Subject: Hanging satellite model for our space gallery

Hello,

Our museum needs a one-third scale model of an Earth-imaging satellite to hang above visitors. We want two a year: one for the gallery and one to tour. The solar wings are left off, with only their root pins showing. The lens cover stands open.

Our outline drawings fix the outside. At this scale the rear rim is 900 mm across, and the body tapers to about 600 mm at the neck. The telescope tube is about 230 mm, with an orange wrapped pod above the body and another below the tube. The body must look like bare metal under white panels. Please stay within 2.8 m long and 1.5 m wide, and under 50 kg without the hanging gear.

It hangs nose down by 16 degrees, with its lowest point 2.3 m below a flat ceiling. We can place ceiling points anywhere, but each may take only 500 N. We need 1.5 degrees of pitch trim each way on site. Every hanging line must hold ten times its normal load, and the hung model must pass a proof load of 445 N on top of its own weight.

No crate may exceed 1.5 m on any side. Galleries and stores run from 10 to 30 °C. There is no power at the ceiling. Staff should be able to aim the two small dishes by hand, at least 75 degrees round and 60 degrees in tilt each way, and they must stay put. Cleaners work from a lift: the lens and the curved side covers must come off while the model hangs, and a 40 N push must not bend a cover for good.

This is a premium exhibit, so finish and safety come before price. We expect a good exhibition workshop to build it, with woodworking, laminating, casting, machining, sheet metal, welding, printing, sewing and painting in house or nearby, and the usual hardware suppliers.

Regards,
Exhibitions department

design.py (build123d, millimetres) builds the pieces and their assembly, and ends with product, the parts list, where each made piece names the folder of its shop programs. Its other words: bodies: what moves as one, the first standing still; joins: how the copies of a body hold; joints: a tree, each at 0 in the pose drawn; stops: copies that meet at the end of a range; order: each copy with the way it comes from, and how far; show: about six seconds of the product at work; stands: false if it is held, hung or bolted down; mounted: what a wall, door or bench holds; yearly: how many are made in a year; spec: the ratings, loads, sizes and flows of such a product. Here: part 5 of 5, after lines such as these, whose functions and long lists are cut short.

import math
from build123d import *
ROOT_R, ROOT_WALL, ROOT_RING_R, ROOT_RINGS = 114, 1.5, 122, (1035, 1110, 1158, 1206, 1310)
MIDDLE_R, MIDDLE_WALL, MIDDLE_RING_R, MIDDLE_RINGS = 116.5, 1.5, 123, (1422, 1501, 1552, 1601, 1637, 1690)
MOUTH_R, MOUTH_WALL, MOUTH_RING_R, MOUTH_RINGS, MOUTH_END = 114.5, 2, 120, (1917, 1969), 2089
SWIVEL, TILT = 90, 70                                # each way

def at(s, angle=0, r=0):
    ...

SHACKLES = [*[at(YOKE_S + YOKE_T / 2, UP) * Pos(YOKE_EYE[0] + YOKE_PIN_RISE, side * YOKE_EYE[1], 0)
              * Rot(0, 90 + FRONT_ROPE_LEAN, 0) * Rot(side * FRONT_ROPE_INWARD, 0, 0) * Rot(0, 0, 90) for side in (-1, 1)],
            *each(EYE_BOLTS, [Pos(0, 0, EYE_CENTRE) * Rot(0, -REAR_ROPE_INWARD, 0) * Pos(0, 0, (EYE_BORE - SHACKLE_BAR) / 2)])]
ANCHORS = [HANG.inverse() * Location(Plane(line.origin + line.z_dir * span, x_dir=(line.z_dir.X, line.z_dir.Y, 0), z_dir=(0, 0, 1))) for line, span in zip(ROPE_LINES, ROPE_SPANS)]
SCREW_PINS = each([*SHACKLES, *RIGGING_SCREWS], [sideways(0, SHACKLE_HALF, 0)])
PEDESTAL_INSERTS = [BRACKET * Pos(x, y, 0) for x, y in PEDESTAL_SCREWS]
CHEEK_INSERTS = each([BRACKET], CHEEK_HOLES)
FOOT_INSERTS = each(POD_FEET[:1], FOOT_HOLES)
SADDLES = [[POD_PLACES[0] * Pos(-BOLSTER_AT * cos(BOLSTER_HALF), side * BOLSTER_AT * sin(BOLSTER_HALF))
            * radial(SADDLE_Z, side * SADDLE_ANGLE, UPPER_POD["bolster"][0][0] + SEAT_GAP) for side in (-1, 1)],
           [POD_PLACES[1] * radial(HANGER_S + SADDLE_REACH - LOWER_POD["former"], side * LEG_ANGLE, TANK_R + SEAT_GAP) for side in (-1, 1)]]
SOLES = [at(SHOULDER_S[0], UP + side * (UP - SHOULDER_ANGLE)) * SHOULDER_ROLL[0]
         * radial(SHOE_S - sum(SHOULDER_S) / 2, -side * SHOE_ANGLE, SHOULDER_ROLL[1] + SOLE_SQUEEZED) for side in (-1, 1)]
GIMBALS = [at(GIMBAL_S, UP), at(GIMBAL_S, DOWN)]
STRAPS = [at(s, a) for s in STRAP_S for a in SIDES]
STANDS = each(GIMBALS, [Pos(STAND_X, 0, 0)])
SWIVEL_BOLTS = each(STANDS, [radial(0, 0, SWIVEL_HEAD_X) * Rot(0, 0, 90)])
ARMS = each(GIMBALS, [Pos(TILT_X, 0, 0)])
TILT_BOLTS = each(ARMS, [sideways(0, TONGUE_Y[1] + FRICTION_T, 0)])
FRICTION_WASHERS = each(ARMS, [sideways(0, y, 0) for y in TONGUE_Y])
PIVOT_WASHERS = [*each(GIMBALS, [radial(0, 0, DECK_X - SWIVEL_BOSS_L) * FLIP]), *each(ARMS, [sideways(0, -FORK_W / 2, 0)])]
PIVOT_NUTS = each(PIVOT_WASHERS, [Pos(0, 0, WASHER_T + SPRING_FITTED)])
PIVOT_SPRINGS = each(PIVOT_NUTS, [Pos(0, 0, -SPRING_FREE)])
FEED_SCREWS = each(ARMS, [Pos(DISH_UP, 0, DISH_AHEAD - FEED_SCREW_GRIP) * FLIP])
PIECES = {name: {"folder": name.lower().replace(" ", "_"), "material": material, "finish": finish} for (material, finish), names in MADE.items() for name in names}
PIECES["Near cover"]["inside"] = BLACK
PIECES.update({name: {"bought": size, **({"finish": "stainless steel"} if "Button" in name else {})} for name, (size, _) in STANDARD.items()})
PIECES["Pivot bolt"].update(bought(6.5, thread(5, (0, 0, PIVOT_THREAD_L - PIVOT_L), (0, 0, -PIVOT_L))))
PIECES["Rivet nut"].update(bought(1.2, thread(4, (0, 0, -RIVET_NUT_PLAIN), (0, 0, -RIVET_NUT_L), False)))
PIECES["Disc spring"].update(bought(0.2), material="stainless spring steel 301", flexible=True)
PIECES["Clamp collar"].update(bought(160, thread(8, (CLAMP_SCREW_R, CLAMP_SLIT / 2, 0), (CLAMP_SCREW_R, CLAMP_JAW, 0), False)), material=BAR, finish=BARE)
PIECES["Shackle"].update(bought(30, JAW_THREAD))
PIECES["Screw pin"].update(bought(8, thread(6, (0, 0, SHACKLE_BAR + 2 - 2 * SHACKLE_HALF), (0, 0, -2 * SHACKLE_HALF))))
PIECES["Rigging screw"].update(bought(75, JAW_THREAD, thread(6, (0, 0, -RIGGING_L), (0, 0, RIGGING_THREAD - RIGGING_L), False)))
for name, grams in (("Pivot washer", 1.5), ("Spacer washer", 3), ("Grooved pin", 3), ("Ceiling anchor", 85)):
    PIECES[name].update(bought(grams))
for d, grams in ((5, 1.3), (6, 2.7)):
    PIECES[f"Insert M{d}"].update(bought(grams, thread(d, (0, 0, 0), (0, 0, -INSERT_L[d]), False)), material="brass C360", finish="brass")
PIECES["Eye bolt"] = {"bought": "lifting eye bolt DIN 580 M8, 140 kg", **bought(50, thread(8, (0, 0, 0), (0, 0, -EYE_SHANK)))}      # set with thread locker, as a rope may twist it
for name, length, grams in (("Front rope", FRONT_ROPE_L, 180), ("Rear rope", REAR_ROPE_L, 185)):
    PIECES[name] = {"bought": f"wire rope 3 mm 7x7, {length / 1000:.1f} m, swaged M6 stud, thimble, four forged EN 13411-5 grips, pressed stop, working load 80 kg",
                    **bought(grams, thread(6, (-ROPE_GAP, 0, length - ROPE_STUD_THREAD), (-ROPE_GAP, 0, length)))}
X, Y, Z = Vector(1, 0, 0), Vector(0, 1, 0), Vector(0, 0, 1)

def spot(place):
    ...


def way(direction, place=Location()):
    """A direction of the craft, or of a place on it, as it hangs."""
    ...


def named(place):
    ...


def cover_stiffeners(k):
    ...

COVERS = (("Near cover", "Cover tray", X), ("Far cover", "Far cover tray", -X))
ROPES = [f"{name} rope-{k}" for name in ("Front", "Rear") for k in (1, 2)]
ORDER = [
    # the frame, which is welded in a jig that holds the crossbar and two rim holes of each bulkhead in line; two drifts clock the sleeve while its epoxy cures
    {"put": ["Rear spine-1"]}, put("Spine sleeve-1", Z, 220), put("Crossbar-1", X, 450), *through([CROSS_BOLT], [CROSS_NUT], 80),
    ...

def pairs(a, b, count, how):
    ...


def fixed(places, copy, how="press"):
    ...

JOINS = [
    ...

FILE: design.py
    # the knurled inserts are melted in, not pressed cold
    *fixed(PEDESTAL_INSERTS, "Pedestal-1"), *fixed(CHEEK_INSERTS + FOOT_INSERTS, "Head-1"), *fixed(SADDLES[0], "Upper pod-1"), *fixed(SADDLES[1], "Lower pod nose-1"),
    # MS polymer on primed faces, where nylon lies on aluminium over a length: 20 K shears its bed by a third, at 0.2 MPa
    *pairs("Rear panel right", "Rear frame right", 2, "glue"), *pairs("Rear panel left", "Rear frame left", 2, "glue"), *pairs("Shoulder panel", "Shoulder frame", 4, "glue"),
    *[[f"Doubler-{k}", "Fore shell-1", "glue"] for k in range(1, 5)], *[[f"{tray}-1", f"{name}-1", "glue"] for name, tray, _ in COVERS],
    ["Gusset flange-1", "Middle section-1", "glue"], ["Block ring-1", "Middle section-1", "glue"], ["Lid arm-1", "Lid-1", "glue"],
    *[[f"Deck strap-{k + 1}", "Collar section-1", "glue"] for k in range(len(STRAPS))],
    # toughened, gap-filling epoxy, on metal that is sanded bare and on short seats
    ["Spine sleeve-1", "Rear spine-1", "glue"],
    *[[f"Hub-{k}", "Rear spine-1", "glue"] for k in range(1, 5)], ["Hub-5", "Front spine-1", "glue"], ["Centring disc-1", "Front spine-1", "glue"],
    *[[f"{name}-1", "Root section-1", "glue"] for name in ("Root plate", "Centring disc", "Stay ring")],
    *[[f"{name} ring-{k + 1}", f"{name} section-1", "glue"] for name, rings in (("Root", ROOT_RINGS), ("Middle", MIDDLE_RINGS), ("Mouth", MOUTH_RINGS)) for k in range(len(rings))],
    *[[f"{name} spigot-1", f"{name} section-1", "glue"] for name in ("Middle", "Mouth")],
    *[[copy, f"{name}-1", "glue"] for k, (name, _, _) in enumerate(COVERS) for copy in cover_stiffeners(k)],
    ["Upper pod-1", "Pod core-1", "glue"], ["Lower pod-1", "Pod core-2", "glue"], ["Upper pod tail-1", "Upper pod-1", "glue"], ["Lower pod nose-1", "Lower pod-1", "glue"],
    *pairs("Waveguide", "Dish arm", 2, "glue"), ["Feed pipe-1", "Deck-2", "glue"], ["Star sensor-1", "Deck-1", "glue"],
    ["Boom-1", "Lower sensor bracket-1", "glue"], ["Tripod feed-1", "Side dish-1", "glue"],
    # solvent cement between ABS pieces; the foam and the rubber feet are self-adhesive
    *pairs("Sensor cap", "Horizon sensor", 2, "glue"), ["Star hood-1", "Star sensor-1", "glue"], ["Cap gasket-1", "Access cap-1", "glue"], *fixed(SOLES, "Pedestal-1", "glue"),
    # the halves of each blanket are sewn together by hand, and tacked to the pod with contact adhesive
    *[[f"{name} near blanket-1", f"{name} far blanket-1", "sew"] for name in ("Upper", "Lower")],
    *[[f"{name} {side} blanket-1", f"{name} pod-1", "glue"] for name in ("Upper", "Lower") for side in ("near", "far")],
    # each shackle hangs in its eye, each thimble in its shackle, and each fork in its anchor
    *fixed(SHACKLES[:2], "Yoke-1", "linked"), *[[named(shackle), f"Eye bolt-{k}", "linked"] for k, shackle in enumerate(SHACKLES[2:], 1)],
    *[[rope, named(shackle), "linked"] for rope, shackle in zip(ROPES, SHACKLES)], *[[named(pin), named(anchor), "linked"] for pin, anchor in zip(SCREW_PINS[4:], ANCHORS)],
]

# The exhibit has no supply, motor or cable: both dishes are set by hand, and friction under disc springs keeps the setting.
BODIES, JOINTS, STOPS = {"hull": ["Rear spine-1"]}, [], []
for k, side in enumerate(("upper", "lower")):
    n = k + 1
    turning = [SWIVEL_BOLTS[k], TILT_BOLTS[k], *FRICTION_WASHERS[2 * k:2 * n], PIVOT_WASHERS[2 + k], *PIVOT_SPRINGS[k::2], *PIVOT_NUTS[k::2]]
    BODIES[f"{side} stand"] = [f"Stand-{n}", *map(named, turning)]
    BODIES[f"{side} dish"] = [f"Dish arm-{n}", f"Dish-{n}", f"Feed-{n}", f"Waveguide-{n}", named(FEED_SCREWS[k])]
    JOINTS += [{"name": f"{side} swivel", "type": "hinge", "on": "hull", "moves": f"{side} stand", "at": spot(STANDS[k]), "axis": way(X, GIMBALS[k]),
                "range": [-SWIVEL, SWIVEL], "holds_by": [f"Stand-{n}", f"Friction disc-{n}"]},
               {"name": f"{side} tilt", "type": "hinge", "on": f"{side} stand", "moves": f"{side} dish", "at": spot(ARMS[k]), "axis": way(Y, GIMBALS[k]),
                "range": [-TILT, TILT], "holds_by": [named(FRICTION_WASHERS[2 * k]), f"Dish arm-{n}"]}]
    STOPS += [{"joint": f"{side} swivel", "at": end * SWIVEL, "between": [f"Stand-{n}", f"Deck-{n}"]} for end in (-1, 1)]
    STOPS += [{"joint": f"{side} tilt", "at": end * TILT, "between": [f"Dish arm-{n}", f"Stand-{n}"]} for end in (-1, 1)]


def aim(swivel, tilt, seconds):
    return {"move": {"upper swivel": swivel, "lower swivel": -swivel, "upper tilt": tilt, "lower tilt": -tilt}, "seconds": seconds}


product = {
    "name": "Resurs-DK1 satellite, hanging museum model 1:3",
    "yearly": 2,
    "pieces": PIECES,
    "bodies": BODIES,
    "joins": JOINS,
    "joints": JOINTS,
    "stops": STOPS,
    "order": ORDER,
    "show": [aim(75, 0, 1.2), aim(40, 55, 1.1), aim(-75, 0, 1.6), aim(-40, -55, 1.1), aim(0, 0, 1)],
    "stands": False,
    "mounted": [f"Ceiling anchor-{k}" for k in range(1, 5)],      # their three screws each belong to the building
    "spec": {
        "grams": 39000 + 700,
        "loads": [{"on": "Rear spine-1", "newtons": 445, "way": [0, 0, -1], "at": spot(at(800))}],      # the proof load: its own weight once more
    },
}
